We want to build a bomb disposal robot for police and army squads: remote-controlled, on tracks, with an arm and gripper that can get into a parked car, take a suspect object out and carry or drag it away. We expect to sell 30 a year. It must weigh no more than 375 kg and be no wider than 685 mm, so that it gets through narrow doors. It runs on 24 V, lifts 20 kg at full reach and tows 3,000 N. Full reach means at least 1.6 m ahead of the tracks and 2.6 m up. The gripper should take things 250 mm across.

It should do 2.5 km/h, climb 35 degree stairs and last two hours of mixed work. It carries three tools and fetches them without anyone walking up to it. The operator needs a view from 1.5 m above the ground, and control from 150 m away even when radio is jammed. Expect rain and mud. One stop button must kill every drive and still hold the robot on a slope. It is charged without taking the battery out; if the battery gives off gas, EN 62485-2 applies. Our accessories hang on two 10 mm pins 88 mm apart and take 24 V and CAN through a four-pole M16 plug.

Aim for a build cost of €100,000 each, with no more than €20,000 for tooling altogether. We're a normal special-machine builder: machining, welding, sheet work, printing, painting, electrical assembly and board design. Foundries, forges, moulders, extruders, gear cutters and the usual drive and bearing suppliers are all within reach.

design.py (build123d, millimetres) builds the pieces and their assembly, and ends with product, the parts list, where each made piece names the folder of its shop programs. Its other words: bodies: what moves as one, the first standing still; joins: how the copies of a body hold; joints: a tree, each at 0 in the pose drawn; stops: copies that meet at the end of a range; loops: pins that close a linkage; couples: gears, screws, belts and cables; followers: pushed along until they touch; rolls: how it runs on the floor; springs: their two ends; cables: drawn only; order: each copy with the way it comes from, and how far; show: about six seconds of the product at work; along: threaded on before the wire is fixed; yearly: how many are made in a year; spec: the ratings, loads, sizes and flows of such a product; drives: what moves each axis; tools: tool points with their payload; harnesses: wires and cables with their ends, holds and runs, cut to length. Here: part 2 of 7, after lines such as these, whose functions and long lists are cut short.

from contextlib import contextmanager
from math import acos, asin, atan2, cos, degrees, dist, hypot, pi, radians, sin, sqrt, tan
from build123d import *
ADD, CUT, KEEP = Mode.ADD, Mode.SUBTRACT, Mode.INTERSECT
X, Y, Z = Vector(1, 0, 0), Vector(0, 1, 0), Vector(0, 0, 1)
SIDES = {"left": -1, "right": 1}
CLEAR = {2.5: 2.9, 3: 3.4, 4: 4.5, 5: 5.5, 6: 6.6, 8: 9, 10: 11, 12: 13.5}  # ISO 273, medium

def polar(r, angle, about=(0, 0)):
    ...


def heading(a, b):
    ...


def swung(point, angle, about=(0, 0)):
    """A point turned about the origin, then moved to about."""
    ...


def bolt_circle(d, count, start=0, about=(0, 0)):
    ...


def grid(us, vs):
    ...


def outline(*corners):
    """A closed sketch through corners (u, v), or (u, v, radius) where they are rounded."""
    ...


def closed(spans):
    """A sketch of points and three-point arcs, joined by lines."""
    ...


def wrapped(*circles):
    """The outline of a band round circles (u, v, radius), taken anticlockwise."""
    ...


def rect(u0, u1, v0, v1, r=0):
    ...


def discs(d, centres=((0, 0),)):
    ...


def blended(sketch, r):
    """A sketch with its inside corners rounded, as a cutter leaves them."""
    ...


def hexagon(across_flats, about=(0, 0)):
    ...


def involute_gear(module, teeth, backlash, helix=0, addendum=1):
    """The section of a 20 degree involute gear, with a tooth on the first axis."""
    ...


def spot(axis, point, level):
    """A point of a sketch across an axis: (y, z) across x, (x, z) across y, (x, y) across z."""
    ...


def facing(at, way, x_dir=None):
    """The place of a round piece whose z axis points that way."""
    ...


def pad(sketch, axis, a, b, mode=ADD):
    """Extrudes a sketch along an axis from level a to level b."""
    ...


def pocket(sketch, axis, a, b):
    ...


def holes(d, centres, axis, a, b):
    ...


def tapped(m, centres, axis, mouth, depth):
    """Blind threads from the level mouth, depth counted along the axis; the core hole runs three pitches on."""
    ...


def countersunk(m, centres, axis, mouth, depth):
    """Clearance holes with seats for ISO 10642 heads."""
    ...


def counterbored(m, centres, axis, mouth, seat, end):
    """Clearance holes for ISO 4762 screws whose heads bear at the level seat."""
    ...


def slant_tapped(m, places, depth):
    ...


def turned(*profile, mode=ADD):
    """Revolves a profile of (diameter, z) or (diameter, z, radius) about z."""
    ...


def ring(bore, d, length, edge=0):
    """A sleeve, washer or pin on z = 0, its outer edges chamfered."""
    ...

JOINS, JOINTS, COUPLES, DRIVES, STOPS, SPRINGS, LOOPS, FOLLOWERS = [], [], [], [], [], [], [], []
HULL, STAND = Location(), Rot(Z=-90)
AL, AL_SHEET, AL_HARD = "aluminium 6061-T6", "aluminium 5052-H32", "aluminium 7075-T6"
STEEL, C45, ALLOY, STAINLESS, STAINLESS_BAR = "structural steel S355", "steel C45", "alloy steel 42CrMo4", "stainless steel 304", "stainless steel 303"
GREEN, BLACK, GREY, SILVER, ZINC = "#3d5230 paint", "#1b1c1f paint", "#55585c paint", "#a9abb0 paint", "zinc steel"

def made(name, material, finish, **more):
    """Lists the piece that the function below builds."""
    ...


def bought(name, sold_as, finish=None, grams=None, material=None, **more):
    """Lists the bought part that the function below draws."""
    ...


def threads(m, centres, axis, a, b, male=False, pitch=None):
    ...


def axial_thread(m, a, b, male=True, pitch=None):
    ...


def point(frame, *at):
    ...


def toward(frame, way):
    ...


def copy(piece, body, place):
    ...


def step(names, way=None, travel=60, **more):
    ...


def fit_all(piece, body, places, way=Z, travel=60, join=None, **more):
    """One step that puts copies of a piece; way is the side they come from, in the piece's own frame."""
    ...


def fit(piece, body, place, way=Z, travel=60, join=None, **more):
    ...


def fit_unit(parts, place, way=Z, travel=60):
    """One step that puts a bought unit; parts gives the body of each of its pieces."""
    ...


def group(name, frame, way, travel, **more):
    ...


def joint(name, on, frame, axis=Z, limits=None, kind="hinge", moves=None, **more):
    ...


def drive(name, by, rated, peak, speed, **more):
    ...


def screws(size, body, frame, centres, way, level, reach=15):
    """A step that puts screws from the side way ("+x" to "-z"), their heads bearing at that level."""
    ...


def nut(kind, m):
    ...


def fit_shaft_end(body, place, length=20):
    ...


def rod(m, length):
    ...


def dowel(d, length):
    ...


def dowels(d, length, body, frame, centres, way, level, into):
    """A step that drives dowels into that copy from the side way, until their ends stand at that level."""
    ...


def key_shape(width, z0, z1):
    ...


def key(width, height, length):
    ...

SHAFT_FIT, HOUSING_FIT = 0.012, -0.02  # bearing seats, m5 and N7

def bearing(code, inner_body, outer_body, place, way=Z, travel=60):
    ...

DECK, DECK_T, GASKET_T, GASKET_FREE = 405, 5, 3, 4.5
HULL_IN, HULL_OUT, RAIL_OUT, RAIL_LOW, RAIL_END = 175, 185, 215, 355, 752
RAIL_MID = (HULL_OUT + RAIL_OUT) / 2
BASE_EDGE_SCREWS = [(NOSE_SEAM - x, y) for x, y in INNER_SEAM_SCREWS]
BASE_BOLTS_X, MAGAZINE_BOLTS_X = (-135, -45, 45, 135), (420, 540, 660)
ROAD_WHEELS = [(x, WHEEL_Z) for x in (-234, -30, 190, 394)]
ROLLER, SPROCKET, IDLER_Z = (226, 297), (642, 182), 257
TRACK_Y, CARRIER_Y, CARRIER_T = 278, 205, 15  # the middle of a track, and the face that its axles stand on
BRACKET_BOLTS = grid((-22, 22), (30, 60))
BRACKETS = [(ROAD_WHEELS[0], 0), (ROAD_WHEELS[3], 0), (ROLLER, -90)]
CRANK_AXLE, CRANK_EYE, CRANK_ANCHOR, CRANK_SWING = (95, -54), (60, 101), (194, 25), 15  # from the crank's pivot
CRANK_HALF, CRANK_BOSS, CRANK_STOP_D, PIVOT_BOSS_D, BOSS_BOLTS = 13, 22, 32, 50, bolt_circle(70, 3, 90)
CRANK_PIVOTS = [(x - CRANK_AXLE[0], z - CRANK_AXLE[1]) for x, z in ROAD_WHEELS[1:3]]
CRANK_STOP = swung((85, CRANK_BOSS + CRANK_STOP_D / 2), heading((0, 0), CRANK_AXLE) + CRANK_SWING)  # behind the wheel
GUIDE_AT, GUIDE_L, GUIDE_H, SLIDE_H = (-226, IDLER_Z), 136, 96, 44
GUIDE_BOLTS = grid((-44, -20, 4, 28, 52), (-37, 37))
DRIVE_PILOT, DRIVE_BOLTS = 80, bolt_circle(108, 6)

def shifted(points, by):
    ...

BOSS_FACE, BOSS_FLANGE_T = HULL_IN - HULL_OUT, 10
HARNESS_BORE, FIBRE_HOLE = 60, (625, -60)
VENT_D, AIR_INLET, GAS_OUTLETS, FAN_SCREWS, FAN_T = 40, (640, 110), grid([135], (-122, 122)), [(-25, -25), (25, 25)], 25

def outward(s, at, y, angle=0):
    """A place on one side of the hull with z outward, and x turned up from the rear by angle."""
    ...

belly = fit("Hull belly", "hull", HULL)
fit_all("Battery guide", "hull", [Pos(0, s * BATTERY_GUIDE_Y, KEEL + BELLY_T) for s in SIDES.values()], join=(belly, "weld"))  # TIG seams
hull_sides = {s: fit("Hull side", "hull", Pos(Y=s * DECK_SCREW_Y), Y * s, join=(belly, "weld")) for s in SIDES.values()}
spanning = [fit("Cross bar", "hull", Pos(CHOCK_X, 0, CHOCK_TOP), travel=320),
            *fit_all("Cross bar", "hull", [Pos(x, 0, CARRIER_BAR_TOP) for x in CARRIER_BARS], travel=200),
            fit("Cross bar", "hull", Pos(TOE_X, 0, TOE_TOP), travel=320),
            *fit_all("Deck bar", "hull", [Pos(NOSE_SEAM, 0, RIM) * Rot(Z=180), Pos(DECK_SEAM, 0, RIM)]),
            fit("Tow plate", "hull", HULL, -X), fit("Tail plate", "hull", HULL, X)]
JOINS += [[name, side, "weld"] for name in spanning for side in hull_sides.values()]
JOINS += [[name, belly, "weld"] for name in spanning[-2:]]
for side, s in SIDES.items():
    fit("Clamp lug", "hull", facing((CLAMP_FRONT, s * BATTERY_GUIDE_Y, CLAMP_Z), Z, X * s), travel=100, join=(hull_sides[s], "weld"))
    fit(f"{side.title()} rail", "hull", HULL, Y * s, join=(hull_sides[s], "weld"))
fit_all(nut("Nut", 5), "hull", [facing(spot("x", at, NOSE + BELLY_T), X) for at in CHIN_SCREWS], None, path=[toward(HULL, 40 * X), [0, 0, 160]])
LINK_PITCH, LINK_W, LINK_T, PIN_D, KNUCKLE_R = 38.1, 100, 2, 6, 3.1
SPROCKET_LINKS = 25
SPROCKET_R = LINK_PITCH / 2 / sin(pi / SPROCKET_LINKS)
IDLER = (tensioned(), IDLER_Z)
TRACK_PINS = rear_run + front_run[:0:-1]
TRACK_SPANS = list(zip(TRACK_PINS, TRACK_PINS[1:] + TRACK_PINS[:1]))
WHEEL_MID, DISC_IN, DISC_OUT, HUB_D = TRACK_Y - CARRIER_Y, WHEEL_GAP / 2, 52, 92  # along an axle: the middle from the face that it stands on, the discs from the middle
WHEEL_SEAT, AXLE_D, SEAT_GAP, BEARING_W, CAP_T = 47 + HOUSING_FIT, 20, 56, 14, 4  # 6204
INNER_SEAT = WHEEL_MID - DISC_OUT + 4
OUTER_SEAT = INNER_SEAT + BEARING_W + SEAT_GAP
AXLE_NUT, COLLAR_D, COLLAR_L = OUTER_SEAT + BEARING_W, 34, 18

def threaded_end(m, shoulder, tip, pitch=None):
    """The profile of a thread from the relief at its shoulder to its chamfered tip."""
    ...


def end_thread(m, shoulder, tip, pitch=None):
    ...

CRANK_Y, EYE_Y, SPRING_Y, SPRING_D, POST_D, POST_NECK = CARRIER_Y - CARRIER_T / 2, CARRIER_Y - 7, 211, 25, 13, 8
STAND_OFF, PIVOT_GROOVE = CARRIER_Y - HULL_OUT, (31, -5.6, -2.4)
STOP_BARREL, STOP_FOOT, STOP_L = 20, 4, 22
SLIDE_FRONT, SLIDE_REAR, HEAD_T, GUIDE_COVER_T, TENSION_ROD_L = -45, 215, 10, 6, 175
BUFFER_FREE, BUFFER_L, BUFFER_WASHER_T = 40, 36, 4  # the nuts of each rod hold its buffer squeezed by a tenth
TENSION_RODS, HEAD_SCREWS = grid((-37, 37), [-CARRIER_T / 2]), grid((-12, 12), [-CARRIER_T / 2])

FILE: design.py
@made("Idler slide", STEEL, ZINC, threads=axial_thread(16, 0, -CARRIER_T, male=False))
def make_idler_slide():
    """Milled on both faces and edges, it keeps its 0.2 of play under the cover."""
    with BuildPart() as slide:
        pad(rect(SLIDE_FRONT, SLIDE_REAR, -SLIDE_H / 2, SLIDE_H / 2, 2) - discs(16), "z", -CARRIER_T, 0)
        tapped(6, HEAD_SCREWS, "x", SLIDE_FRONT, 12)
    return slide.part


@made("Tensioner head", STEEL, ZINC)
def make_tensioner_head():
    with BuildPart() as head:
        pad(rect(-54, 54, -19, 9, 9) - discs(CLEAR[8], TENSION_RODS), "x", SLIDE_FRONT - HEAD_T, SLIDE_FRONT)
        countersunk(6, HEAD_SCREWS, "x", SLIDE_FRONT - HEAD_T, HEAD_T)
    return head.part


@bought("Tension buffer", f"polyurethane die spring 20 x 8.5, free length {BUFFER_FREE}, 90 Shore A", "#a8261f rubber", 13, "TPU")
def make_tension_buffer():
    return ring(8.5, 20, BUFFER_L, 1)


@bought("Buffer washer", "washer DIN 7349, 8.4 x 21 x 4", "stainless steel", material="stainless steel")
def make_buffer_washer():
    return ring(8.4, 21, BUFFER_WASHER_T)


# ---------------------------------------------------------------- sprockets and track drives

RING_SEAT, RING_T, RING_BORE, RING_BOLTS, DISH_SCREWS = 51, 6, 150, bolt_circle(168, 6), bolt_circle(80, 12)
DRUM_END, DRIVE_SHAFT_D, SHAFT_END = RING_SEAT + RING_T, 40, 17  # from the track's middle
DISH_D, DISH_SEAT_D, DISH_T, SPROCKET_FACE = 272, 244, 5, DRUM_END + 3
DRUM_NOSE = SPROCKET_FACE - DISH_T
DRIVE_FACE, GEARBOX_W, MOTOR_END = HULL_IN - TRACK_Y, 110, -352
TRACK_DRIVE = "enclosed IP65 helical-bevel gear motor 24 V 900 W, 56:1, 53 rpm, with 12 N m spring brake, encoder, taper roller bearings and shaft seal"


@made("Sprocket ring", "wear steel 450 HB", ZINC)
def make_sprocket_ring():
    seat, spans = PIN_D / 2 + 0.4, []
    notch = [polar(seat, angle, (SPROCKET_R + seat - PIN_D / 2, 0)) for angle in (240, 180, 120)]
    for k in range(2 * SPROCKET_LINKS):  # every other notch takes the end of a pin
        angle = 180 * k / SPROCKET_LINKS
        spans += [[swung((SPROCKET_R + 3, -5.7), angle)], [swung(p, angle) for p in notch], [swung((SPROCKET_R + 3, 5.7), angle)]]
    with BuildPart() as toothed:
        pad(closed(spans) - discs(RING_BORE + 0.4), "z", 0, RING_T)
        countersunk(6, RING_BOLTS, "z", RING_T, -RING_T)
    return toothed.part


DRUM_KEYWAY = (12, DRIVE_SHAFT_D / 2 + 3.3)  # DIN 6885: width, and depth from the axis


@made("Sprocket drum", AL_HARD, SILVER)
def make_sprocket_drum():
    with BuildPart() as drum:
        turned((DRIVE_SHAFT_D, 1 - DRUM_END), (DRIVE_SHAFT_D + 2, -DRUM_END), (RING_BORE, -DRUM_END), (RING_BORE, -RING_SEAT), (186, -RING_SEAT), (186, -36), (110, -36),
               (110, 36), (186, 36), (186, RING_SEAT), (RING_BORE, RING_SEAT), (RING_BORE, DRUM_NOSE - 0.5),
               (RING_BORE - 1, DRUM_NOSE), (58, DRUM_NOSE), (58, SHAFT_END + 1), (DRIVE_SHAFT_D, SHAFT_END + 1))
        pocket(rect(0, DRUM_KEYWAY[1], -DRUM_KEYWAY[0] / 2, DRUM_KEYWAY[0] / 2), "z", -DRUM_END, DRUM_END)
        for s in SIDES.values():
            holes(6, RING_BOLTS, "z", s * 36, s * RING_SEAT)
        tapped(5, DISH_SCREWS, "z", DRUM_NOSE, -13)
    return drum.part


@made("Sprocket dish", AL, SILVER)
def make_sprocket_dish():
    """The flat hub cover; it is centred in the toothed ring's bore, its rim lies on the ring, and it clears the ring's screws."""
    with BuildPart() as dish:
        turned((0, DRUM_NOSE), (RING_BORE, DRUM_NOSE), (RING_BORE, DRUM_END + 0.5), (DISH_SEAT_D, DRUM_END + 0.5), (DISH_SEAT_D, DRUM_END),
               (DISH_D, DRUM_END), (DISH_D, SPROCKET_FACE), (0, SPROCKET_FACE))
        countersunk(5, DISH_SCREWS, "z", SPROCKET_FACE, -10)
    return dish.part


@bought("Shaft end washer", "shaft end washer 13 x 52 x 6", ZINC, material="steel")
def make_shaft_end_washer():
    return ring(13, 52, 6, 0.5)


@bought("Track drive", TRACK_DRIVE, "#60656b paint", 14500, "cast iron and steel", threads=threads(8, DRIVE_BOLTS, "z", DRIVE_FACE, DRIVE_FACE - 18))
def make_track_drive():
    middle = [(0, DRIVE_FACE - GEARBOX_W / 2)]
    with BuildPart() as unit:
        pad(outline((-85, -60), (65, -65, 60), (65, 65, 60), (-85, 60)), "z", DRIVE_FACE - GEARBOX_W, DRIVE_FACE)
        pad(discs(DRIVE_PILOT - 0.05), "z", DRIVE_FACE, -DRUM_END - 6)
        pad(discs(106, middle), "x", -85, MOTOR_END + 65)
        pad(discs(96, middle), "x", MOTOR_END + 65, MOTOR_END)  # brake and encoder
        holes(50.2, [(0, 0)], "z", DRIVE_FACE - 60, 0)
        holes(8, DRIVE_BOLTS, "z", DRIVE_FACE, DRIVE_FACE - 18)
    return unit.part


DRIVE_KEY_AT = (DRIVE_SHAFT_D / 2 - 5, 0, 6 - DRUM_END)


@bought("Track drive shaft", TRACK_DRIVE, "steel", 2400, "steel", threads=axial_thread(12, SHAFT_END, SHAFT_END - 26, male=False))
def make_track_drive_shaft():
    with BuildPart() as shaft:
        turned((0, DRIVE_FACE - 60), (50, DRIVE_FACE - 60), (50, -DRUM_END), (DRIVE_SHAFT_D, -DRUM_END), (DRIVE_SHAFT_D, SHAFT_END - 1), (DRIVE_SHAFT_D - 2, SHAFT_END),
               (12, SHAFT_END), (12, SHAFT_END - 26), (0, SHAFT_END - 26))
        pocket(key_shape(12, DRIVE_KEY_AT[2], DRIVE_KEY_AT[2] + 56), "x", DRIVE_KEY_AT[0], 25)
    return shaft.part


def mount_wheel(name, piece, on, place):
    fit("Axle", on, place)
    with group(name, place, Z, 130):
        wheel = fit(piece, name, place)
        seated = [bearing("6204", on, name, place * Pos(Z=INNER_SEAT), -Z)[1]]
        fit("Bearing spacer", on, place * Pos(Z=INNER_SEAT + BEARING_W), travel=80)
        seated += [bearing("6204", on, name, place * Pos(Z=OUTER_SEAT))[1]]
    JOINS.extend([outer, wheel, "press"] for outer in seated)
    fit("Axle nut", on, place * Pos(Z=AXLE_NUT))
    fit("Wheel cap" if piece == "Wheel" else "Roller cap", name, place * Pos(Z=WHEEL_MID + DISC_OUT), join=(wheel, "press"))
    joint(name, on, Pos((place * Pos(Z=WHEEL_MID)).position), Y)
    return wheel


def mount_crank(name, s, pivot):
    eye, anchor, stop = shifted([CRANK_EYE, CRANK_ANCHOR, CRANK_STOP], pivot)
    place = outward(s, pivot, HULL_OUT, 90 + 90 * s)
    with group(f"{name} boss", place, -Z, 70):
        fit("Crank bush", "hull", place, join=(fit("Pivot boss", "hull", place), "press"))
    screws("Cap M8x20", "hull", place, BOSS_BOLTS, "-z", BOSS_FACE - BOSS_FLANGE_T, 80)
    with group(f"{name} pivot", place, -Z, 70):
        fit("Crank pivot", name, place)
        fit("Pivot seal", name, place * Pos(Z=sum(PIVOT_GROOVE[1:]) / 2))
    crank = fit(f"{name.split()[0].title()} bell crank", name, Pos(spot("y", pivot, s * CRANK_Y)), Y * s)
    fit_shaft_end(name, place * Pos(Z=STAND_OFF))
    fit("Short post", name, outward(s, eye, EYE_Y))
    fit("Long post", "hull", outward(s, anchor, HULL_OUT))
    sleeve = fit("Stop sleeve", "hull", outward(s, stop, HULL_OUT))
    buffer = fit("Stop buffer", "hull", outward(s, stop, HULL_OUT + STOP_FOOT), join=(sleeve, "press"))
    fit_shaft_end("hull", outward(s, stop, HULL_OUT + STOP_L), 35)
    ends = [spot("y", polar(POST_D / 2, heading(a, b), a), s * SPRING_Y) for a, b in ((anchor, eye), (eye, anchor))]
    spring = copy("Wheel spring", "hull", facing(ends[0], ends[1] - ends[0]))
    step([spring], toward(HULL, Y * s))
    SPRINGS.append({"copy": spring, "from": ["hull", point(HULL, ends[0])], "to": [name, point(HULL, ends[1])]})
    joint(name, "hull", Pos(spot("y", pivot, s * CRANK_Y)), -Y, (0, CRANK_SWING))  # at 0 the wheel lies on the taut track
    STOPS.append({"joint": name, "at": CRANK_SWING, "between": [crank, buffer]})


def mount_tensioner(side, s):
    guide, slide = outward(s, GUIDE_AT, CARRIER_Y), outward(s, IDLER, CARRIER_Y)

    def on_rods(frame, x, way=-X):
        return [frame * facing(spot("x", at, x), way) for at in TENSION_RODS]

    fit("Tensioner guide", "hull", guide)
    fit("Idler slide", "hull", slide)
    fit("Tensioner cover", "hull", guide)
    screws("Hex M8x35", "hull", guide, GUIDE_BOLTS, "+z", GUIDE_COVER_T)
    for k, (tip, seat) in enumerate(zip(on_rods(guide, 11 - GUIDE_L / 2 - TENSION_ROD_L), on_rods(slide, SLIDE_FRONT + BUFFER_L + BUFFER_WASHER_T, X)), 1):
        with group(f"{side} rod {k}", HULL, -X, 200):
            fit(rod(8, TENSION_ROD_L), "hull", tip)
            fit(nut("Lock nut", 8), "hull", seat, travel=TENSION_ROD_L)
    fit_all("Buffer washer", "hull", on_rods(slide, SLIDE_FRONT + BUFFER_L + BUFFER_WASHER_T), travel=100)
    fit_all("Tension buffer", "hull", on_rods(slide, SLIDE_FRONT + BUFFER_L), travel=100)
    fit("Tensioner head", "hull", slide, -X)
    screws("Sunk M6x20", "hull", slide, HEAD_SCREWS, "-x", SLIDE_FRONT - HEAD_T)
    fit_all(nut("Lock nut", 8), "hull", on_rods(slide, SLIDE_FRONT - HEAD_T))


def mount_sprocket(name, s):
    seated_pin, rings = max(TRACK_PINS), []
    fixed, place = outward(s, SPROCKET, TRACK_Y), outward(s, SPROCKET, TRACK_Y, heading(SPROCKET, seated_pin))
    unit = [copy("Track drive", "hull", fixed), copy("Track drive shaft", name, place)]
    step(unit, path=[toward(HULL, Y * -s * (SHAFT_END - DRIVE_FACE + 2)), [0, 0, 320]])
    screws("Cap M8x25", "hull", fixed, DRIVE_BOLTS, "+z", HULL_OUT - TRACK_Y)
    fit(key(12, 8, 56), name, place * Pos(DRIVE_KEY_AT), X, 200)
    with group(name, place, Z, 120):
        fit("Sprocket drum", name, place)
        for seat in (place * Pos(Z=RING_SEAT), place * Rot(X=180) * Pos(Z=RING_SEAT)):
            rings.append(fit("Sprocket ring", name, seat))
            screws("Sunk M6x20", name, seat, RING_BOLTS, "+z", RING_T)
    fit("Shaft end washer", name, place * Pos(Z=SHAFT_END + 1))
    screws("Cap M12x30", name, place, [(0, 0)], "+z", SHAFT_END + 7)
    fit("Sprocket dish", name, place)
    screws("Sunk M5x16", name, place, DISH_SCREWS, "+z", SPROCKET_FACE)
    joint(name, "hull", Pos(place.position), -Y)
    drive(name, unit, 150, 300, 318, brake=True)
    return rings


def lay_track(name, s, rings, wheels):
    chain = fit("Track chain", "hull", Pos(Y=s * TRACK_Y), None, in_place="wound")
    for a, b in TRACK_SPANS:  # each is pushed into its blasted and primed seat from the side, on cold-vulcanising cement
        fit("Track pad", "hull", Pos(spot("y", a, s * TRACK_Y)) * Rot(Y=-heading(a, b)) * Pos(LINK_PITCH / 2, 0, KNUCKLE_R), Y * s, LINK_W + 10, (chain, "glue"))
    COUPLES.extend({"follows": body, "drive": name, "between": [wheel, rings[k % 2]], "belt": chain} for k, (body, wheel) in enumerate(wheels.items()))


for side, s in SIDES.items():
    sprocket = mount_sprocket(f"{side} track", s)
    for at, angle in BRACKETS:
        seat = outward(s, at, CARRIER_Y, angle + 90 + 90 * s)
        fit("Axle bracket", "hull", seat)
        screws("Cap M8x20", "hull", seat, BRACKET_BOLTS, "+z", -10)
    cranks = [f"{side} crank {k}" for k in (1, 2)]
    for name, pivot in zip(cranks, CRANK_PIVOTS):
        mount_crank(name, s, pivot)
    mount_tensioner(side, s)
    axles = [(f"{side} wheel {k}", "Wheel", on, at) for k, (at, on) in enumerate(zip(ROAD_WHEELS, ["hull", *cranks, "hull"]), 1)]
    axles += [(f"{side} idler", "Wheel", "hull", IDLER), (f"{side} roller", "Return roller", "hull", ROLLER)]
    lay_track(f"{side} track", s, sprocket, {name: mount_wheel(name, piece, on, outward(s, at, CARRIER_Y)) for name, piece, on, at in axles})


# ---------------------------------------------------------------- motors, sensors and cameras, as bought

MOTOR_SHAFT, WORM_SHAFT, DRIVE_PIN, BUSH_HOLE = 8, 10, 4, 6.5
MOUTHS = {}  # by piece and use: the kind of each socket, its place, the way out and the way of its row


def sockets(piece):
    """Draws the sockets of a bought unit: a threaded boss for round plugs, else a mouth."""
    for kind, at, out, row in MOUTHS.get(piece, {}).values():
        family, behind = kind.split()[0], (Align.CENTER, Align.CENTER, Align.MAX)
        with Locations(facing(at, out, row)):
            if family in ("M8", "SMA"):
                Cylinder(4 if family == "M8" else 3.15, 9, align=behind)
            elif family == "SB50":  # the two halves are alike, and each has a tongue
                Box(37.5, 16.5, 16, align=behind, mode=CUT)
                Box(30, 5, 17, align=(Align.CENTER, Align.MIN, Align.MAX))
            else:
                pitch, ends, across, depth = {"JST": (2.5, 2.5, 5.9, 5.2), "Micro-Fit": (3, 1.1, 7.1, 6.2), "Mini-Fit": (4.2, 1.4, 9.8, 9.2)}[family]
                Box(pitch * int(kind[-1]) + ends, across, depth, align=behind, mode=CUT)


def motor(name, sold_as, grams, d, length, pilot, m, centres, shaft_l, pin_at=None, flange=0, shaft_d=MOTOR_SHAFT, keyseat=None, tang=0, beside=None):
    """Lists a motor and its shaft. The face is z = 0; the shaft has a hole for a cross pin, a keyseat (width, floor, from, to), a tang, or else a flat.
    In a folded unit the gearhead fills the first barrel, and motor and brake lie in a second one, at beside."""
    @bought(f"{name} motor", sold_as, "#34373b paint", grams - 20, "steel and copper", threads=threads(m, centres, "z", 0, -10))
    def make_motor():
        with BuildPart() as case:
            turned((0, -length), (d - 6, -length), (d - 4, 1 - length), (d - 4, 22 - length), (d, 22 - length), (d, 0), (pilot - 0.05, 0), (pilot - 0.05, 2), (0, 2))
            if flange:
                pad(rect(-flange / 2, flange / 2, -flange / 2, flange / 2, 3), "z", -10, 0)
            if beside:
                pad(discs(d, [beside]), "z", -length, -2)
                pad(wrapped((0, 0, d / 2 - 3), (*beside, d / 2 - 3)), "z", -length, 18 - length)
            holes(shaft_d + 0.1, [(0, 0)], "z", -30, 2)
            holes(m, centres, "z", -10, 0)
            sockets(f"{name} motor")
        return case.part

    @bought(f"{name} motor shaft", sold_as, "steel", material="steel")
    def make_motor_shaft():
        with BuildPart() as shaft:
            turned((0, -30), (shaft_d, -30), (shaft_d, shaft_l - 0.5), (shaft_d - 1, shaft_l), (0, shaft_l))
            if pin_at:
                holes(DRIVE_PIN, [(0, pin_at)], "x", -5, 5)
            elif keyseat:
                pocket(key_shape(keyseat[0], *keyseat[2:]), "x", keyseat[1], shaft_d)
            elif tang:
                pocket(discs(2 * shaft_d) - rect(-shaft_d, shaft_d, -tang / 2, tang / 2), "z", 2, shaft_l)
            else:
                pocket(rect(MOTOR_SHAFT / 2 - 1, 5, -5, 5), "z", 4, shaft_l)
        return shaft.part


def fit_motor(name, fixed, turning, place, pin_at=None):
    parts = {f"{name} motor": fixed, f"{name} motor shaft": turning}
    if not pin_at:
        return fit_unit(parts, place, -Z, 40)
    with group(f"{name} motor", place, -Z, 30):
        unit = fit_unit(parts, place)
        fit(dowel(DRIVE_PIN, 14), turning, place * facing((-7, 0, pin_at), X), join=(unit[1], "press"))
    return unit


READER_SCREWS, READER_T = [(0, -10), (0, 10)], 6


@bought("Angle reader", "magnetic absolute encoder with self-powered turn counter, reading head 28 x 12 x 6, 5 V, SENT output", "black plastic", 8, "PA6")
def make_angle_reader():
    with BuildPart() as reader:
        pad(rect(-6, 6, -14, 14, 2), "z", 0, READER_T)
        countersunk(3, READER_SCREWS, "z", READER_T, -READER_T)
    return reader.part


def fit_reader(body, place):
    name = fit("Angle reader", body, place, travel=25)
    screws("Sunk M3x10", body, place, READER_SCREWS, "+z", READER_T)
    return name


def encoder_ring(bore, d, t):
    name = f"Encoder ring {d}"
    bought(name, f"magnetic encoder ring {bore} x {d} x {t}", "#3a2f2a plastic", material="stainless steel")(lambda: ring(bore, d, t))
    return name


def make_slotted_nut(m, d, t):
    with BuildPart() as part:
        add(ring(m, d, t, 0.8))
        with PolarLocations(d / 2, 4):
            Box(4, 5, 3 * t, mode=CUT)
    return part.part


def slotted_nut(m, pitch, d, t):
    name = f"Slotted nut M{m}"
    bought(name, f"slotted nut DIN 981, M{m} x {pitch}, {d} x {t}", "steel", material="steel", threads=axial_thread(m, 0, t, False, pitch))(lambda: make_slotted_nut(m, d, t))
    return name


CAMERA_L, CAMERA_EYE_Z, CAMERA_LAMPS, CAMERA_FEET = 84, 23, (-39, 39), grid([50], (-22, 22))
CAMERA_SECTION = [(-59, 0, 18), (59, 0, 18), (59, 43, 20), (22, 43), (20, 48), (-20, 48), (-22, 43), (-59, 43, 20)]
CAMERA = "sealed colour camera with two LED lamps, 24 V 9 W"


@bought("Camera", CAMERA, "#3b3e44 paint", 430, "aluminium")
def make_camera():
    """It stands on z = 0 and looks to -x; the lead leaves its back."""
    with BuildPart() as case:
        pad(outline(*CAMERA_SECTION), "x", -CAMERA_L / 2, CAMERA_L / 2)
        pad(rect(CAMERA_L / 2 - 4, 57, -30, 30, 3) - discs(CLEAR[4], CAMERA_FEET), "z", 0, 4)
        holes(32, grid((*CAMERA_LAMPS, 0), [CAMERA_EYE_Z]), "x", -CAMERA_L / 2, 5 - CAMERA_L / 2)
        pad(discs(20, [(0, CAMERA_EYE_Z)]), "x", 2 - CAMERA_L / 2, 5 - CAMERA_L / 2)
    return case.part


@bought("Camera lamp", CAMERA, "chrome", 10, "glass")
def make_camera_lamp():
    return ring(0, 32, 4, 1)


def fit_camera(body, place, way=Z):
    unit = [copy("Camera", body, place), *[copy("Camera lamp", body, place * facing((5 - CAMERA_L / 2, y, CAMERA_EYE_Z), -X)) for y in CAMERA_LAMPS]]
    step(unit, toward(place, way))
    screws("Cap M4x10", body, place, CAMERA_FEET, "+z", 4)
    return unit[0]


# ---------------------------------------------------------------- the worm stage and clutch of turret, shoulder, elbow and wrist
# Its frame: z is the wheel's axis, x points to the motor, and z = 0 is the face that the cartridge is screwed to

WORM_MODULE, WHEEL_TEETH, WORM_D, WORM_Y, WORM_Z, WHEEL_W, WHEEL_BACKLASH = 2, 44, 23.6, 56, -6, 14, 0.3
WHEEL_RIM, WHEEL_OUTSIDE, HOB_OVERSIZE, HOB_TILT = 16, 94, 4, 6
WORM_HELIX = round(degrees(asin(WORM_MODULE / WORM_D)), 2)  # under 5 degrees; the motor's brake holds it for sure
WORM_LEAD = round(pi * WORM_MODULE / cos(radians(WORM_HELIX)), 3)
WORM_TIP, WORM_ROOT, WORM_FROM, WORM_TO, WORM_GROOVE = WORM_D + 2 * WORM_MODULE, WORM_D - 2.5 * WORM_MODULE, -14, 16, 1.4
CARTRIDGE_FROM, CARTRIDGE_TO, CARTRIDGE_W, CARTRIDGE_H, CARTRIDGE_BORE, REAR_SEAT, WORM_END = 34, 90, 44, 42, 35, 62, 87
WORM_SEAT, CARTRIDGE_SEAT = 17 + SHAFT_FIT, CARTRIDGE_BORE + HOUSING_FIT  # bearings 7003, back to back
EARS, EAR_Y = (44, 70, WORM_Y - 36, WORM_Y + 36), (WORM_Y - 30.5, WORM_Y + 30.5)

EAR_SCREWS, EAR_DOWELS, MOTOR_SCREWS, MOTOR_PIN = grid((50, 64), EAR_Y), grid([57], EAR_Y), bolt_circle(46, 4, 45), 7
CARTRIDGE_TOP, WHEEL_ROOM, SEALED_GAP = WORM_Z + CARTRIDGE_H / 2, 98, 0.2  # the gap round a cartridge is filled with flange sealant
HUB_FROM, HUB_TO, HUB_BORE, HUB_BARREL, CLUTCH_D, LINING_T, PLATE_T, CLUTCH_NUT_T = -20, 16, 30, 45, 78, 2, 3, 6
WHEEL_FROM, HUB_SHAFT = WORM_Z - WHEEL_W / 2, HUB_BORE + SHAFT_FIT
PLATE_AT = WHEEL_FROM + WHEEL_W + LINING_T
HUB_KEY, LONG_KEY, HUB_KEY_AT, HUB_KEYWAY, CABLE_BORE = (8, 5, 20), (8, 5, 32), (HUB_BORE / 2 - 3, 0, HUB_FROM + 2), (8, HUB_BORE / 2 + 2.3), 18
TAB_R, TAB_ANGLES, SPRING_CONE = 24, (60, 180, 300), 1.5
# Thickness and deflection of each clutch's disc spring: 20.9, 5.8, 3.9 and 1.8 kN. The linings run in the wheel's grease (friction 0.1)
# and slip at 132, 37, 24 and 11.4 N m, which give the peak torques of their joints; the nut sets it, and can add a third.
CLUTCH_SPRINGS = {"Turret": (4.5, 0.85), "Shoulder": (3, 0.75), "Elbow": (2.5, 0.85), "Wrist": (2, 0.7)}
WORM_MOTORS = {  # what is sold, grams, diameter, length
    "Turret": ("DC planetary gear motor 24 V 270 W, 7:1, 430 rpm, 5.5 N m, with spring brake", 2500, 63, 165),
    "Shoulder": ("DC servo motor 24 V 400 W, 3000 rpm, 1.3 N m, with spring brake", 2700, 70, 140),
    "Elbow": ("DC servo motor 24 V 250 W, 3000 rpm, 0.8 N m, with spring brake", 1900, 63, 130),
    "Wrist": ("DC planetary gear motor 24 V 180 W, 3:1, 2750 rpm, 0.56 N m, with spring brake", 950, 42, 130)}
MOUTHS["Wrist motor"] = {"supply": ("Mini-Fit 2x2", (10, 0, -WORM_MOTORS["Wrist"][3]), -Z, X)}
for axis_name, sizes in WORM_MOTORS.items():
    motor(axis_name, *sizes, CARTRIDGE_BORE, 4, MOTOR_SCREWS, 13, MOTOR_PIN, CARTRIDGE_H, WORM_SHAFT)


@made("Worm", ALLOY, "steel", threads=end_thread(17, REAR_SEAT + 8.5, REAR_SEAT + 17, 1))
def make_worm():
    outer = WORM_GROOVE / 2 + (WORM_TIP / 2 + 0.5 - WORM_ROOT / 2) * tan(radians(20))
    section = Plane.XZ * outline((WORM_ROOT / 2, -WORM_GROOVE / 2), (WORM_TIP / 2 + 0.5, -outer), (WORM_TIP / 2 + 0.5, outer), (WORM_ROOT / 2, WORM_GROOVE / 2))
    groove = sweep(section, Helix(WORM_LEAD, WORM_LEAD, WORM_D / 2), is_frenet=True)
    with BuildPart() as worm:
        turned((0, WORM_FROM), (WORM_TIP - 4, WORM_FROM), (WORM_TIP, WORM_FROM + 2), (WORM_TIP, WORM_TO), (WORM_ROOT - 0.6, WORM_TO), (WORM_ROOT - 0.6, CARTRIDGE_FROM - 4),
               (22, CARTRIDGE_FROM - 4), (22, CARTRIDGE_FROM), (WORM_SEAT, CARTRIDGE_FROM), (WORM_SEAT, REAR_SEAT + 8.5), *threaded_end(17, REAR_SEAT + 8.5, REAR_SEAT + 17, 1),
               (15.5, WORM_END), (WORM_SHAFT + 0.2, WORM_END), (WORM_SHAFT + 0.2, WORM_END - 12), (0, WORM_END - 12))
        pocket(rect(-9, 9, -DRIVE_PIN / 2 - 0.05, DRIVE_PIN / 2 + 0.05), "z", WORM_END - 6.5, WORM_END)
        for turn in range(-3, 3):
            add(Pos(Z=turn * WORM_LEAD) * groove, mode=CUT)
    return worm.part


@bought("Worm wheel", "throated worm wheel, module 2, 44 teeth, centrifugally cast CuSn12Ni2, bored 45", "bronze", material="bronze")
def make_worm_wheel():
    """Its teeth wrap the worm and bear along a line: 365 MPa in the turret, under 200 in the arm."""
    rim, web, tip_r = WHEEL_RIM / 2, WHEEL_W / 2, WORM_Y - WORM_D / 2 + WORM_MODULE
    throat = [(WORM_Y - sqrt((WORM_Y - tip_r)**2 - z**2), z) for z in (-rim, 0, rim)]
    teeth = Rot(Z=180 / WHEEL_TEETH) * involute_gear(WORM_MODULE, WHEEL_TEETH, WHEEL_BACKLASH, WORM_HELIX, 1.4)
    gap = outline((0, 0), *[polar(tip_r + 0.5, s * 180 / WHEEL_TEETH) for s in SIDES.values()]) - teeth
    hob = Axis((WORM_Y + HOB_OVERSIZE / 2, 0, 0), spot("x", polar(1, -HOB_TILT), 0))
    cut = revolve(gap.rotate(hob, -60), hob, 120)
    with BuildPart() as wheel:
        turned((HUB_BARREL + 0.08, -web), (CLUTCH_D + 1, -web), (CLUTCH_D + 1, -rim), (WHEEL_OUTSIDE, -rim), (WHEEL_OUTSIDE, rim), (CLUTCH_D + 1, rim), (CLUTCH_D + 1, web), (HUB_BARREL + 0.08, web))
        revolve(Plane.XZ * closed([throat]), Axis.Z, mode=CUT)
        with PolarLocations(0, WHEEL_TEETH, 180 / WHEEL_TEETH):
            add(cut, mode=CUT)
    return Pos(Z=WORM_Z) * wheel.part


@made("Worm cartridge", AL_HARD, "aluminium")
def make_worm_cartridge():
    axis, top = [(WORM_Y, WORM_Z)], CARTRIDGE_TOP
    with BuildPart() as cartridge:
        pad(rect(CARTRIDGE_FROM, CARTRIDGE_TO, WORM_Y - CARTRIDGE_W / 2, WORM_Y + CARTRIDGE_W / 2), "z", top - CARTRIDGE_H, top)
        pad(rect(*EARS, 3), "z", 0, top)
        fillet([e for e in cartridge.edges().filter_by(Axis.Z) if round(e.center().X) in EARS[:2] and abs(e.center().Y - WORM_Y) < 25], 4.5)
        holes(30, axis, "x", CARTRIDGE_FROM, CARTRIDGE_TO)
        holes(CARTRIDGE_SEAT, axis, "x", CARTRIDGE_FROM, CARTRIDGE_FROM + 10)
        holes(CARTRIDGE_SEAT, axis, "x", REAR_SEAT, CARTRIDGE_TO)
        holes(CLEAR[4], shifted(MOTOR_SCREWS, axis[0]), "x", CARTRIDGE_FROM, CARTRIDGE_TO)
        holes(7.5, shifted(MOTOR_SCREWS, axis[0]), "x", CARTRIDGE_FROM, CARTRIDGE_FROM + 5)
        holes(CLEAR[6], EAR_SCREWS, "z", 0, top)
        holes(4, EAR_DOWELS, "z", 0, top)
    return cartridge.part


@made("Clutch hub", ALLOY, "blackened steel", threads=axial_thread(HUB_BARREL, PLATE_AT + 6.5, HUB_TO, pitch=1.5))
def make_clutch_hub():
    face = WHEEL_FROM - LINING_T
    with BuildPart() as hub:
        turned((HUB_BORE, HUB_FROM + 0.5), (HUB_BORE + 1, HUB_FROM), (37, HUB_FROM), (37, HUB_FROM + 1), (CLUTCH_D, HUB_FROM + 1), (CLUTCH_D, face), (HUB_BARREL, face),
               (HUB_BARREL, PLATE_AT + 4.25), *threaded_end(HUB_BARREL, PLATE_AT + 4.25, HUB_TO, 1.5), (HUB_BORE + 4, HUB_TO), (HUB_BORE, HUB_TO - 2))
        pocket(rect(0, HUB_KEYWAY[1], -HUB_KEYWAY[0] / 2, HUB_KEYWAY[0] / 2), "z", HUB_FROM, HUB_TO)
        for angle in TAB_ANGLES:
            pocket(Rot(Z=angle) * rect(TAB_R - 4, 32, -4, 4, 3.5), "z", PLATE_AT - 1, HUB_TO)
    return hub.part


@bought("Clutch lining", "sintered bronze friction disc 78 x 45.5 x 2, for running in grease", "bronze", material="bronze")
def make_clutch_lining():
    return ring(HUB_BARREL + 0.5, CLUTCH_D, LINING_T)


@made("Pressure plate", "wear steel 450 HB", "steel")
def make_pressure_plate():
    with BuildPart() as plate:
        pad(discs(CLUTCH_D) - discs(HUB_BARREL + 0.5), "z", 0, PLATE_T)
        pad(discs(7.4, [polar(TAB_R, angle) for angle in TAB_ANGLES]), "z", 0, PLATE_T)  # the tabs turn it with the hub, so that no drag reaches the nut
    return plate.part


@made("Clutch nut", C45, "blackened steel", threads=axial_thread(HUB_BARREL, 0, CLUTCH_NUT_T, False, 1.5))
def make_clutch_nut():
    with BuildPart() as clutch_nut:
        add(ring(HUB_BARREL, 64, CLUTCH_NUT_T, 0.5))
        holes(3.5, bolt_circle(55, 4), "z", 0, CLUTCH_NUT_T)  # for a pin spanner
    return clutch_nut.part


def make_disc_spring(t, height):
    with BuildPart() as spring:
        turned((45.5, height - t), (74, 0), (76, 0), (76, t), (47.5, height), (45.5, height))
    return spring.part


def disc_spring(name, t, height):
    bought(name, f"disc spring 76 x 45.5 x {t}, free height {t + SPRING_CONE:g}, made to order", "blackened steel", material="spring steel")(lambda: make_disc_spring(t, height))
    return name


def hub_keyseat(size):
    """Cuts the seat of the clutch hub's key in a shaft along the stage's z."""
    pocket(key_shape(size[0], HUB_KEY_AT[2], HUB_KEY_AT[2] + size[2]), "x", HUB_KEY_AT[0], HUB_BORE)


def stage_points(points, tilt, hand=1, about=(0, 0)):
    """Points of the stage, as its housing's sketch sees them."""
    return [swung((u, hand * v, *r), -hand * tilt, about) for u, v, *r in points]


def stage_box(u0, u1, half, r, *pose):
    return outline(*stage_points([(u0, WORM_Y - half, r), (u1, WORM_Y - half, r), (u1, WORM_Y + half, r), (u0, WORM_Y + half, r)], *pose))


def stage_rooms(name, *pose):
    """The sketches of the room that wheel, worm, cartridge and motor take."""
    d, length = WORM_MOTORS[name][2:]
    return [discs(WHEEL_ROOM, stage_points([(0, 0)], *pose)), stage_box(WORM_FROM - 1.5, 50, 15, 6.5, *pose),
            stage_box(CARTRIDGE_FROM - 9, CARTRIDGE_TO + 10, CARTRIDGE_W / 2 + SEALED_GAP, 6.5, *pose), stage_box(CARTRIDGE_TO - 7, CARTRIDGE_TO + length + 45, d / 2 + 1.5, 6.5, *pose)]


# Each stage runs in a closed room, half filled with polyglycol gear grease. Sealed bearings shut it toward motor and pinion, the reducer's own seal toward that.
COVER_FLANGE, COVER_TOP, COVER_SCREWS, NIPPLE_AT = 6.5, 19.5, [polar(58, 0), polar(61, 121), polar(58, 240)], (4, WORM_Y + 2)


def grease_room():
    """Hollows a cover from below, over wheel, worm and cartridge."""
    wheel, worm, cartridge, _ = stage_rooms("Elbow", 0)
    pocket(wheel, "z", 0, PLATE_AT)
    pocket(worm + discs(CLUTCH_D + 2), "z", 0, 10)
    pocket(cartridge + rect(EARS[0] - 5, EARS[1] + 7, EARS[2] - SEALED_GAP, EARS[3] + 25, 6.5), "z", 0, CARTRIDGE_TOP + SEALED_GAP)


@made("Worm cover", AL, "aluminium")
def make_worm_cover():
    """It closes the grease room of turret and shoulder."""
    hood = outline((-17.3, 0), (53, 0, 3), (53, 20, 1), (44.5, 20, 5.5), (44.5, 81, 2), (22, 81, 5), (15, 73.5, 7), (-17.3, 73.5, 9))
    lugs = [wrapped((0, 0, 5), (*at, 5)) for at in COVER_SCREWS] + [wrapped((0, 0, 5), (-10, 54, 5), (*COVER_SCREWS[1], 5))]
    with BuildPart() as cover:
        pad(blended(discs(WHEEL_ROOM + 6) + lugs + hood, 4.5), "z", 0, COVER_FLANGE)
        pad(blended(discs(CLUTCH_D + 8) + hood, 4.5), "z", 0, COVER_TOP)
        pad(discs(46), "z", 0, 30)
        grease_room()
        holes(CLUTCH_D + 2, [(0, 0)], "z", 0, 17.5)
        holes(40, [(0, 0)], "z", 0, 27.5)  # over the slew pinion's end screw
        holes(CLEAR[4], COVER_SCREWS, "z", 0, COVER_FLANGE)
        holes(6, [NIPPLE_AT], "z", 0, COVER_TOP)
    return cover.part


@bought("Grease nipple", "flush grease nipple DIN 3405 A M6", ZINC, 2, "steel", threads=axial_thread(6, 0, -6))
def make_grease_nipple():
    with BuildPart() as nipple:
        pad(discs(6), "z", -6, 0)
        pad(hexagon(7), "z", 0, 3)
        turned((0, 1), (1.5, 1), (5.5, 3), (0, 3), mode=CUT)
    return nipple.part


def fit_worm_cover(stage):
    fit("Worm cover", "turret", stage)
    screws("Button M4x16", "turret", stage, COVER_SCREWS, "+z", COVER_FLANGE)
    fit("Grease nipple", "turret", stage * Pos(*NIPPLE_AT, COVER_TOP))


def fit_worm_stage(name, fixed, output, stage, seat, way_in=(70 * Z,), hub_join=None):
    """Clutch, wheel, cartridge and motor on the copy seat. Worm and wheel go in together, in mesh. Gives the motor's two copies."""
    turning, axis = f"{name.lower()} worm", stage * facing((0, WORM_Y, WORM_Z), X, -Y)
    t, deflection = CLUTCH_SPRINGS[name]
    spring_h = t + SPRING_CONE - deflection
    with group(f"{name} worm stage", stage, None, 0, path=[toward(stage, way) for way in way_in]):
        with group(f"{name} clutch", stage, Z, 70):  # the wheel slips on overload; here it is one body with its hub
            fit("Clutch hub", output, stage, join=hub_join)
            fit("Clutch lining", output, stage * Pos(Z=WHEEL_FROM - LINING_T))
            wheel = fit("Worm wheel", output, stage)
            fit("Clutch lining", output, stage * Pos(Z=PLATE_AT - LINING_T))
            fit("Pressure plate", output, stage * Pos(Z=PLATE_AT))
            fit(disc_spring(f"{name} disc spring", t, spring_h), output, stage * Pos(Z=PLATE_AT + PLATE_T))
            fit("Clutch nut", output, stage * Pos(Z=PLATE_AT + PLATE_T + spring_h))
        with group(f"{name} cartridge", stage, Y, 60):
            cartridge = fit("Worm cartridge", fixed, stage)
            seated = [bearing("7003", turning, fixed, axis * Pos(Z=z), way) for z, way in ((CARTRIDGE_FROM, -Z), (REAR_SEAT, Z))]
            worm = fit("Worm", turning, axis, -Z)
            fit(slotted_nut(17, 1, 28, 5), turning, axis * Pos(Z=REAR_SEAT + 10))
            unit = fit_motor(name, fixed, turning, axis * Pos(Z=CARTRIDGE_TO) * Rot(X=180), MOTOR_PIN)
            screws("Cap M4x60", fixed, axis, MOTOR_SCREWS, "-z", CARTRIDGE_FROM + 5)
    dowels(4, 24, fixed, stage, EAR_DOWELS, "+z", CARTRIDGE_TOP, seat)
    screws("Cap M6x25", fixed, stage, EAR_SCREWS, "+z", CARTRIDGE_TOP)
    JOINS.extend([*pair, "press"] for rings in seated for pair in zip(rings, (worm, cartridge)))
    joint(turning, fixed, axis)
    COUPLES.append({"follows": turning, "drive": output, "ratio": WHEEL_TEETH, "between": [worm, wheel]})
    return unit


# The cycloidal reducers of shoulder and elbow, in the stage's frame: the carrier stands, the case turns
CHEEK_T, SPACER_T, CARRIER_D, CORE_D = 20, 8, 136, 88
CARRIER_FACE, TUBE_END, CABLE_R = -CHEEK_T - SPACER_T, 7, 16  # the harness is led round no less than CABLE_R
SPACER_STEP = CARRIER_FACE + 1.6  # clear of the elbow's encoder ring
CARRIER_BOLTS, CARRIER_DOWELS = [polar(59, angle) for angle in range(135, 360, 30)], [polar(59, angle) for angle in (150, 210, 270, 330)]


def reducer(name, sold_as, grams, neck, face, end, d, pilot, bolts, seal_seat=0):
    z0, z1, z2, z3 = (CARRIER_FACE - depth for depth in (0, neck, face, end))

    @bought(f"{name} reducer carrier", sold_as, "steel", round(0.55 * grams), "alloy steel", threads=threads(8, CARRIER_BOLTS, "z", z0, z0 - 13))
    def make_carrier():
        with BuildPart() as carrier:
            turned((36.2, z0), (CARRIER_D, z0), (CARRIER_D, min(z1, z0 - 14)), (CORE_D, min(z1, z0 - 14)), (CORE_D, z3 + 3.2), (37, z3 + 3.2), (37, z3 + 13), (36.2, z3 + 13))
            holes(8, CARRIER_BOLTS, "z", z0, z0 - 13)
            holes(12, CARRIER_DOWELS, "z", z0, z0 - 13)
        return carrier.part

    @bought(f"{name} reducer case", sold_as, BLACK, round(0.4 * grams), "alloy steel", threads=threads(8, bolts, "z", z2, z2 + 11))
    def make_case():
        with BuildPart() as case:
            turned((CORE_D + 0.2, z1 - 0.1), (d, z1 - 0.1), (d, z2), (pilot, z2), (pilot, z3 + 1), (pilot - 2, z3), (12, z3, CABLE_R), (12, TUBE_END),
                   (CABLE_BORE - 1, TUBE_END), (CABLE_BORE - 1, z3 + 12), (36.2, z3 + 12), (36.2, z3 + 3), (CORE_D + 0.2, z3 + 3))  # with the centre tube for the harness
            pocket(discs(CARRIER_D + 0.4) - discs(HUB_BORE), "z", z0, z0 - 14.1)
            holes(8, bolts, "z", z2, z2 + 11)
            if seal_seat:
                pocket(discs(d + 1) - discs(seal_seat), "z", z2, z2 + 9)
            else:
                pad(discs(CABLE_BORE - 1), "z", TUBE_END - 2, TUBE_END)  # the shoulder's tube is unused and capped
        return case.part

    @bought(f"{name} reducer input", sold_as, "steel", round(0.05 * grams), "alloy steel")
    def make_input():
        return reducer_input(z3 + 12.5)


def reducer_input(foot):
    with BuildPart() as shaft:
        turned((CABLE_BORE, foot), (36, foot), (36, HUB_FROM), (HUB_BORE + 0.05, HUB_FROM), (HUB_BORE + 0.05, 3), (HUB_BORE - 2, 4), (CABLE_BORE + 2, 4), (CABLE_BORE, 3))
        hub_keyseat(HUB_KEY)
    return shaft.part


@made("Reducer spacer", AL, "aluminium")
def make_reducer_spacer():
    """It is the floor of the grease room, and ends on the cartridge's nose and flank."""
    nose, flank, r = CARTRIDGE_FROM - SEALED_GAP, WORM_Y - CARTRIDGE_W / 2 - SEALED_GAP, CARRIER_D / 2
    with BuildPart() as spacer:
        pad(discs(CARRIER_D), "z", CARRIER_FACE, -CHEEK_T)
        pad(outline((0, 0), (nose, 0), (nose, 82, 2), (20, 82, 5), (-17, 74, 8), polar(r - 4, 130)), "z", SPACER_STEP, -CHEEK_T)
        pocket(discs(WHEEL_ROOM - 1) + rect(nose, r, flank, r) + discs(CLEAR[8], CARRIER_BOLTS), "z", CARRIER_FACE, -CHEEK_T)
        holes(12, CARRIER_DOWELS, "z", CARRIER_FACE, -CHEEK_T)
    return spacer.part


def fit_spacer(fixed, stage, seat):
    dowels(12, 40, fixed, stage, CARRIER_DOWELS, "+z", 0, seat)
    fit("Reducer spacer", fixed, stage, -Z)


def fit_reducer(name, fixed, stage, seat, ratio, scale=None):
    moving, turning = name.lower(), f"{name.lower()} input"
    with group(f"{name} reducer", stage, -Z, 130):
        _, case, shaft = fit_unit({f"{name} reducer carrier": fixed, f"{name} reducer case": moving, f"{name} reducer input": turning}, stage)
        fit(key(*HUB_KEY), turning, stage * Pos(HUB_KEY_AT), X)
        if scale:
            fit(scale, moving, stage * Pos(Z=CARRIER_FACE - 1.1), join=(case, "glue"))
    joint(turning, fixed, stage)
    COUPLES.append({"follows": turning, "drive": moving, "ratio": ratio, "between": [shaft, case], "unit": True})
    return fit_worm_stage(name, fixed, turning, stage, seat, hub_join=(shaft, "press"))


# ---------------------------------------------------------------- the arm's skeleton and its pose

SHOULDER, UPPER_L, FORE_L, WRIST_DROP, WRIST_L, STROKE = (-175, 730), 850, 520, 28, 150, 390
SHOULDER_POSE, ELBOW_POSE, TELESCOPE_POSE, WRIST_POSE = 72, 64, 90, 36  # forward from upright, bent down from straight, run out, raised
ELBOW_MIDDLE, ELBOW_SWING = 45, 110  # bent down; folded right up, the wrist housing clears the upper arm if it is run out, or lowered by 20
UPPER = Pos(spot("y", SHOULDER, 0)) * Rot(Y=90 - SHOULDER_POSE)
FORE = UPPER * Pos(X=-UPPER_L) * Rot(Y=-ELBOW_POSE)
RAM = FORE * Pos(X=-TELESCOPE_POSE)
SLIDER = RAM * Pos(-FORE_L, 0, -WRIST_DROP)
WRIST = SLIDER * Rot(Y=WRIST_POSE)
GRIPPER = WRIST * Pos(X=-WRIST_L)


# ---------------------------------------------------------------- turret

BASE_TOP, BASE_FRONT, BASE_REAR, BASE_HALF = DECK + 15, -210, 175, RAIL_OUT - 1
BASE_BOLTS = grid(BASE_BOLTS_X, (-RAIL_MID, RAIL_MID))
CORNER_BLOCKS, CORNER_SCREWS = grid([BASE_FRONT + 28], (-RAIL_MID, RAIL_MID)), grid((-15, 15), [0])
SLEW_D, SLEW_TOP, SLEW_INNER_BOLTS, SLEW_OUTER_BOLTS = 240, BASE_TOP + 28, bolt_circle(139, 12), bolt_circle(217, 12, 15)
FLOOR, FLOOR_TOP, ROOF, ROOF_TOP, TURRET_FRONT, TURRET_REAR, TURRET_HALF, WALL_T = 456, 468, 632, 644, -105, 205, 187, 15
SKIRT_D, SKIRT_SCREWS = 295, [polar(134, angle) for angle in (-115, -65, -22, 22, 65, 115)]
SLEW_MODULE, SLEW_TEETH, PINION_TEETH, SLEW_BACKLASH, GEAR_FROM, GEAR_TO = 2.5, 68, 17, 0.15, FLOOR + 2, FLOOR + 22
PINION_AT, SLEW_STAGE_Z = (0, -SLEW_MODULE * (SLEW_TEETH + PINION_TEETH) / 2), 545
SLEW_STAGE, BLOCK_UNDER, BLOCK_EDGE = Pos(*PINION_AT, SLEW_STAGE_Z), GEAR_TO + 3, -42
BLOCK_SCREWS = [(-58, -148), (-60, -100), (75, -148), (77, -105)]
WALL_SCREWS_Y, ROOF_MID = (-165, -100, -35, 35, 100, 165), (ROOF + ROOF_TOP) / 2 - 1.5
ROOF_SCREWS, ROOF_DOWELS = grid(WALL_SCREWS_Y, [ROOF_MID]), grid((-132.5, 132.5), [ROOF_MID])  # the dowels lead the arm's moment into the walls
PULL_DOWEL_D, PULL_DOWEL_SEAT = 8.01, 7.98  # 8 m6, tight in the roof's undersize reamed holes
WALL_X = {"front": TURRET_FRONT + WALL_T / 2, "rear": TURRET_REAR - WALL_T / 2}
SIDE_SCREWS_Z, FLOOR_EDGE_SCREWS = (555,), grid((-85, 50, 185), [(FLOOR + FLOOR_TOP) / 2])
AERIAL_FOOT_SCREWS, AERIAL_HOLE = grid((-175, -145), [487]), (-128, 490)
SKIRT_DOWELS, BLOCK_DOWELS = [polar(134, angle) for angle in (-40, 90)], [(-38, -148), (77, -127)]
# A puck slides in an arc of the base plate and one of the skirt; together they stop the turret at 205 each way
SLEW_RANGE, PUCK_RANGE, PUCK_R, PUCK_D, PUCK_DEEP = 205, 40, 134, 16, 6
SLEW_RING = "sealed crossed roller slewing ring 115 x 240 x 28, static 135 kN"


def puck_slot(reach):
    with BuildSketch() as slot:
        SlotArc(Edge.make_three_point_arc(*[polar(PUCK_R, angle) for angle in (-reach, 0, reach)]), PUCK_D + 0.2)
    return slot.sketch


@made("Drag ring", STAINLESS, "stainless steel")
def make_drag_ring():
    """It runs round the slewing ring and keeps the puck upright."""
    with BuildPart() as drag:
        pad(wrapped((0, 0, 101), (PUCK_R, 0, 12)) - discs(177.8) - discs(PUCK_D, [(PUCK_R, 0)]), "z", BASE_TOP, BASE_TOP + 1.5)
    return drag.part


@made("Stop puck", STAINLESS, "stainless steel")
def make_stop_puck():
    return ring(0, PUCK_D, 2 * PUCK_DEEP + 1.7, 0.5)


@made("Base plate", AL, BLACK)
def make_base_plate():
    with BuildPart() as plate:
        pad(rect(BASE_FRONT, BASE_REAR, -BASE_HALF, BASE_HALF, 5) - discs(HARNESS_BORE), "z", DECK, BASE_TOP)
        holes(CLEAR[10], BASE_BOLTS, "z", DECK, BASE_TOP)
        holes(CLEAR[5], BASE_EDGE_SCREWS, "z", DECK, BASE_TOP)
        holes(8, SLEW_INNER_BOLTS, "z", DECK, BASE_TOP)
        holes(4, TRUNK_SCREWS, "z", DECK, BASE_TOP)
        holes(VENT_D, GAS_OUTLETS, "z", DECK, BASE_TOP)
        pocket(puck_slot(PUCK_RANGE), "z", BASE_TOP - PUCK_DEEP, BASE_TOP)
        holes(6, [at for block in CORNER_BLOCKS for at in shifted(CORNER_SCREWS, block)], "z", DECK, BASE_TOP)
    return plate.part


@made("Lashing block", AL, BLACK)
def make_lashing_block():
    with BuildPart() as block:
        pad(rect(-27, 27, -13, 13, 3), "z", 0, 20)
        counterbored(6, CORNER_SCREWS, "z", 20, 13, 0)
        holes(11, [(0, 10)], "y", -13, 13)
    return block.part


@bought("Slewing ring inner", SLEW_RING, "steel", 2900, "bearing steel")
def make_slewing_ring_inner():
    with BuildPart() as inner:
        turned((115, 0), (177.5, 0), (177.5, 7), (194, 15), (177.5, 23), (177.5, 28), (115, 28))
        holes(CLEAR[8], SLEW_INNER_BOLTS, "z", 0, 30)
    return inner.part


@bought("Slewing ring outer", SLEW_RING, "steel", 3700, "bearing steel", threads=threads(8, SLEW_OUTER_BOLTS, "z", 28, 3))
def make_slewing_ring_outer():
    with BuildPart() as outer:
        turned((178, 3), (SLEW_D, 3), (SLEW_D, 27), (SLEW_D - 2, 28), (178, 28), (178, 23), (194.5, 15), (178, 7))
        holes(8, SLEW_OUTER_BOLTS, "z", 0, 30)
    return outer.part


SLEW_GEAR_BLANK = [(HARNESS_BORE, SLEW_TOP - 4), (113, SLEW_TOP - 4), (114.95, SLEW_TOP - 3), (114.95, SLEW_TOP), (160, SLEW_TOP), (160, GEAR_FROM)]


@made("Slew gear", ALLOY, "blackened steel")
def make_slew_gear():
    with BuildPart() as gear:
        turned(*SLEW_GEAR_BLANK, (HARNESS_BORE, GEAR_FROM))
        pad(involute_gear(SLEW_MODULE, SLEW_TEETH, SLEW_BACKLASH) - discs(HARNESS_BORE), "z", GEAR_FROM, GEAR_TO)
        countersunk(8, SLEW_INNER_BOLTS, "z", GEAR_TO, BASE_TOP - GEAR_TO)
    return gear.part


@made("Slew pinion", ALLOY, "steel")
def make_slew_pinion():
    low, high, seat = GEAR_FROM - 1 - SLEW_STAGE_Z, GEAR_TO + 1 - SLEW_STAGE_Z, BLOCK_UNDER - SLEW_STAGE_Z
    with BuildPart() as pinion:
        turned((0, high), (36, high), (36, seat), (HUB_SHAFT, seat), (HUB_SHAFT, HUB_TO - 1.5), (HUB_BORE - 1, HUB_TO - 0.5), (0, HUB_TO - 0.5))
        pad(Rot(Z=-90) * involute_gear(SLEW_MODULE, PINION_TEETH, SLEW_BACKLASH), "z", low, high)
        hub_keyseat(LONG_KEY)
        tapped(12, [(0, 0)], "z", HUB_TO - 0.5, -20)
    return pinion.part


@made("Turret skirt", AL, "#33322e paint")
def make_turret_skirt():
    with BuildPart() as skirt:
        turned((SLEW_D + 0.05, BASE_TOP + 3), (SLEW_D + 2, BASE_TOP + 2), (SKIRT_D, BASE_TOP + 2), (SKIRT_D, FLOOR - 2), (SKIRT_D - 4, FLOOR), (184, FLOOR), (184, SLEW_TOP), (SLEW_D + 0.05, SLEW_TOP))
        countersunk(8, SLEW_OUTER_BOLTS, "z", FLOOR, -10)
        tapped(8, SKIRT_SCREWS, "z", FLOOR, -20)
        holes(10, SKIRT_DOWELS, "z", FLOOR - 14, FLOOR)
        pocket(puck_slot(SLEW_RANGE - PUCK_RANGE), "z", BASE_TOP, BASE_TOP + 2 + PUCK_DEEP)
    return skirt.part


TURRET_BOARD, TURRET_BOARD_AT, BOARD_LIFT, BOARD_T = (190, 80), (70, 138), 6, 1.6


RADIO, RADIO_SCREWS = Pos(135, AERIAL_HOLE[0], FLOOR_TOP) * Rot(Z=90), grid((-51, 51), [0])
MOUTHS["Radio modem"] = {"bus": ("JST XH 4", (45, -20, 17), X, Y), "aerial": ("SMA", (0, 0, 35), Z, X)}
MOUTHS["Video transmitter"] = {"video": ("JST XH 4", (0, 0, 0), -Y, X)}


def board_holes(size):
    """Screws 5 from the edges, 130 apart at most."""
    return grid((5 - size[0] / 2, *[0] * (size[0] > 140), size[0] / 2 - 5), (5 - size[1] / 2, size[1] / 2 - 5))


@made("Turret floor", AL, BLACK)
def make_turret_floor():
    with BuildPart() as floor:
        pad(rect(TURRET_FRONT, TURRET_REAR, -TURRET_HALF, TURRET_HALF) - discs(182) - discs(56, [PINION_AT]), "z", FLOOR, FLOOR_TOP)
        countersunk(8, SKIRT_SCREWS, "z", FLOOR_TOP, -12)
        countersunk(6, grid(WALL_X.values(), WALL_SCREWS_Y), "z", FLOOR, 12)
        holes(8, BLOCK_SCREWS, "z", FLOOR, FLOOR_TOP)
        holes(10, SKIRT_DOWELS + BLOCK_DOWELS, "z", FLOOR, FLOOR_TOP)
        slant_tapped(4, [RADIO * Pos(at) for at in RADIO_SCREWS], 7)
        tapped(3, shifted(board_holes(TURRET_BOARD), TURRET_BOARD_AT), "z", FLOOR_TOP, -7)
        for s in SIDES.values():
            tapped(5, FLOOR_EDGE_SCREWS, "y", s * TURRET_HALF, -s * 11)
    return floor.part


# The trunk crosses the slewing ring in a slip ring, whose flange also shuts the battery room off from the turret
TRUNK_RING = "sealed capsule slip ring 56 mm, IP65, 4 x 30 A, 4 x 5 A and three 75 ohm video channels, with leads"
TRUNK_FOOT, TRUNK_FLANGE, TRUNK_FLANGE_D, TRUNK_TOP, TRUNK_SCREWS = DECK - 10, BASE_TOP + 1.2, 88, 512, bolt_circle(74, 4, 45)
ROTOR_D, ROTOR_FLATS, ROTOR_STEP, CUSHION_T = 30, 24, TRUNK_TOP - 14, 2
ROTOR_FORK_Z, ROTOR_FORK_T, ROTOR_FORK_SCREWS = 505, 3, [(16, -33), (27, -21)]


@bought("Turret slip ring", TRUNK_RING, "aluminium", 420, "aluminium")
def make_turret_slip_ring():
    with BuildPart() as stator:
        turned((0, TRUNK_FOOT), (56, TRUNK_FOOT), (56, TRUNK_TOP - 16), (ROTOR_D + 0.2, TRUNK_TOP - 16), (ROTOR_D + 0.2, TRUNK_TOP - 20), (40.2, TRUNK_TOP - 20), (40.2, BASE_TOP), (0, BASE_TOP))
        pad(discs(TRUNK_FLANGE_D) - discs(50) - discs(CLEAR[4], TRUNK_SCREWS), "z", TRUNK_FLANGE, TRUNK_FLANGE + 4)
    return stator.part


@bought("Turret slip ring rotor", TRUNK_RING, "black plastic", 180, "PA6")
def make_turret_slip_ring_rotor():
    with BuildPart() as rotor:
        turned((0, BASE_TOP), (40, BASE_TOP), (40, TRUNK_TOP - 20), (ROTOR_D, TRUNK_TOP - 20), (ROTOR_D, TRUNK_TOP - 1), (ROTOR_D - 2, TRUNK_TOP), (0, TRUNK_TOP))
        pocket(discs(40) - rect(-ROTOR_FLATS / 2, ROTOR_FLATS / 2, -25, 25), "z", ROTOR_STEP, TRUNK_TOP)
    return rotor.part


@bought("Rotor cushion", "silicone hose 28 x 32 x 10", "black rubber", material="silicone")
def make_rotor_cushion():  # stretched over the rotor's flats
    outside, inside = (discs(ROTOR_D + 2 * wall) & rect(-ROTOR_FLATS / 2 - wall, ROTOR_FLATS / 2 + wall, -25, 25) for wall in (CUSHION_T, -0.05))
    with BuildPart() as cushion:
        pad(outside - inside, "z", ROTOR_STEP, ROTOR_STEP + 10)
    return cushion.part


@made("Slip ring gasket", "rubber NBR", "black rubber")
def make_slip_ring_gasket():  # squeezed by a fifth
    with BuildPart() as gasket:
        pad(discs(TRUNK_FLANGE_D) - discs(HARNESS_BORE) - discs(CLEAR[4], TRUNK_SCREWS), "z", BASE_TOP, BASE_TOP + 1.5)
    return gasket.part


@made("Rotor fork", STAINLESS, "stainless steel")
def make_rotor_fork():
    """It turns the rotor by its flats; the cushion between them takes up the run-out."""
    half = ROTOR_FLATS / 2 + CUSHION_T
    with BuildPart() as fork:
        pad(wrapped((0, 0, 27), *[(*at, 7) for at in ROTOR_FORK_SCREWS]) - rect(-half, half, -18, 18, 3) - discs(CLEAR[4], ROTOR_FORK_SCREWS), "z", ROTOR_FORK_Z - ROTOR_FORK_T, ROTOR_FORK_Z)
    return fork.part


HUB_BEARING_SEAT = 55 + HOUSING_FIT  # bearing 7006
SLEW_READER = facing((0, BLOCK_EDGE, BLOCK_UNDER + 6), Y, Z)
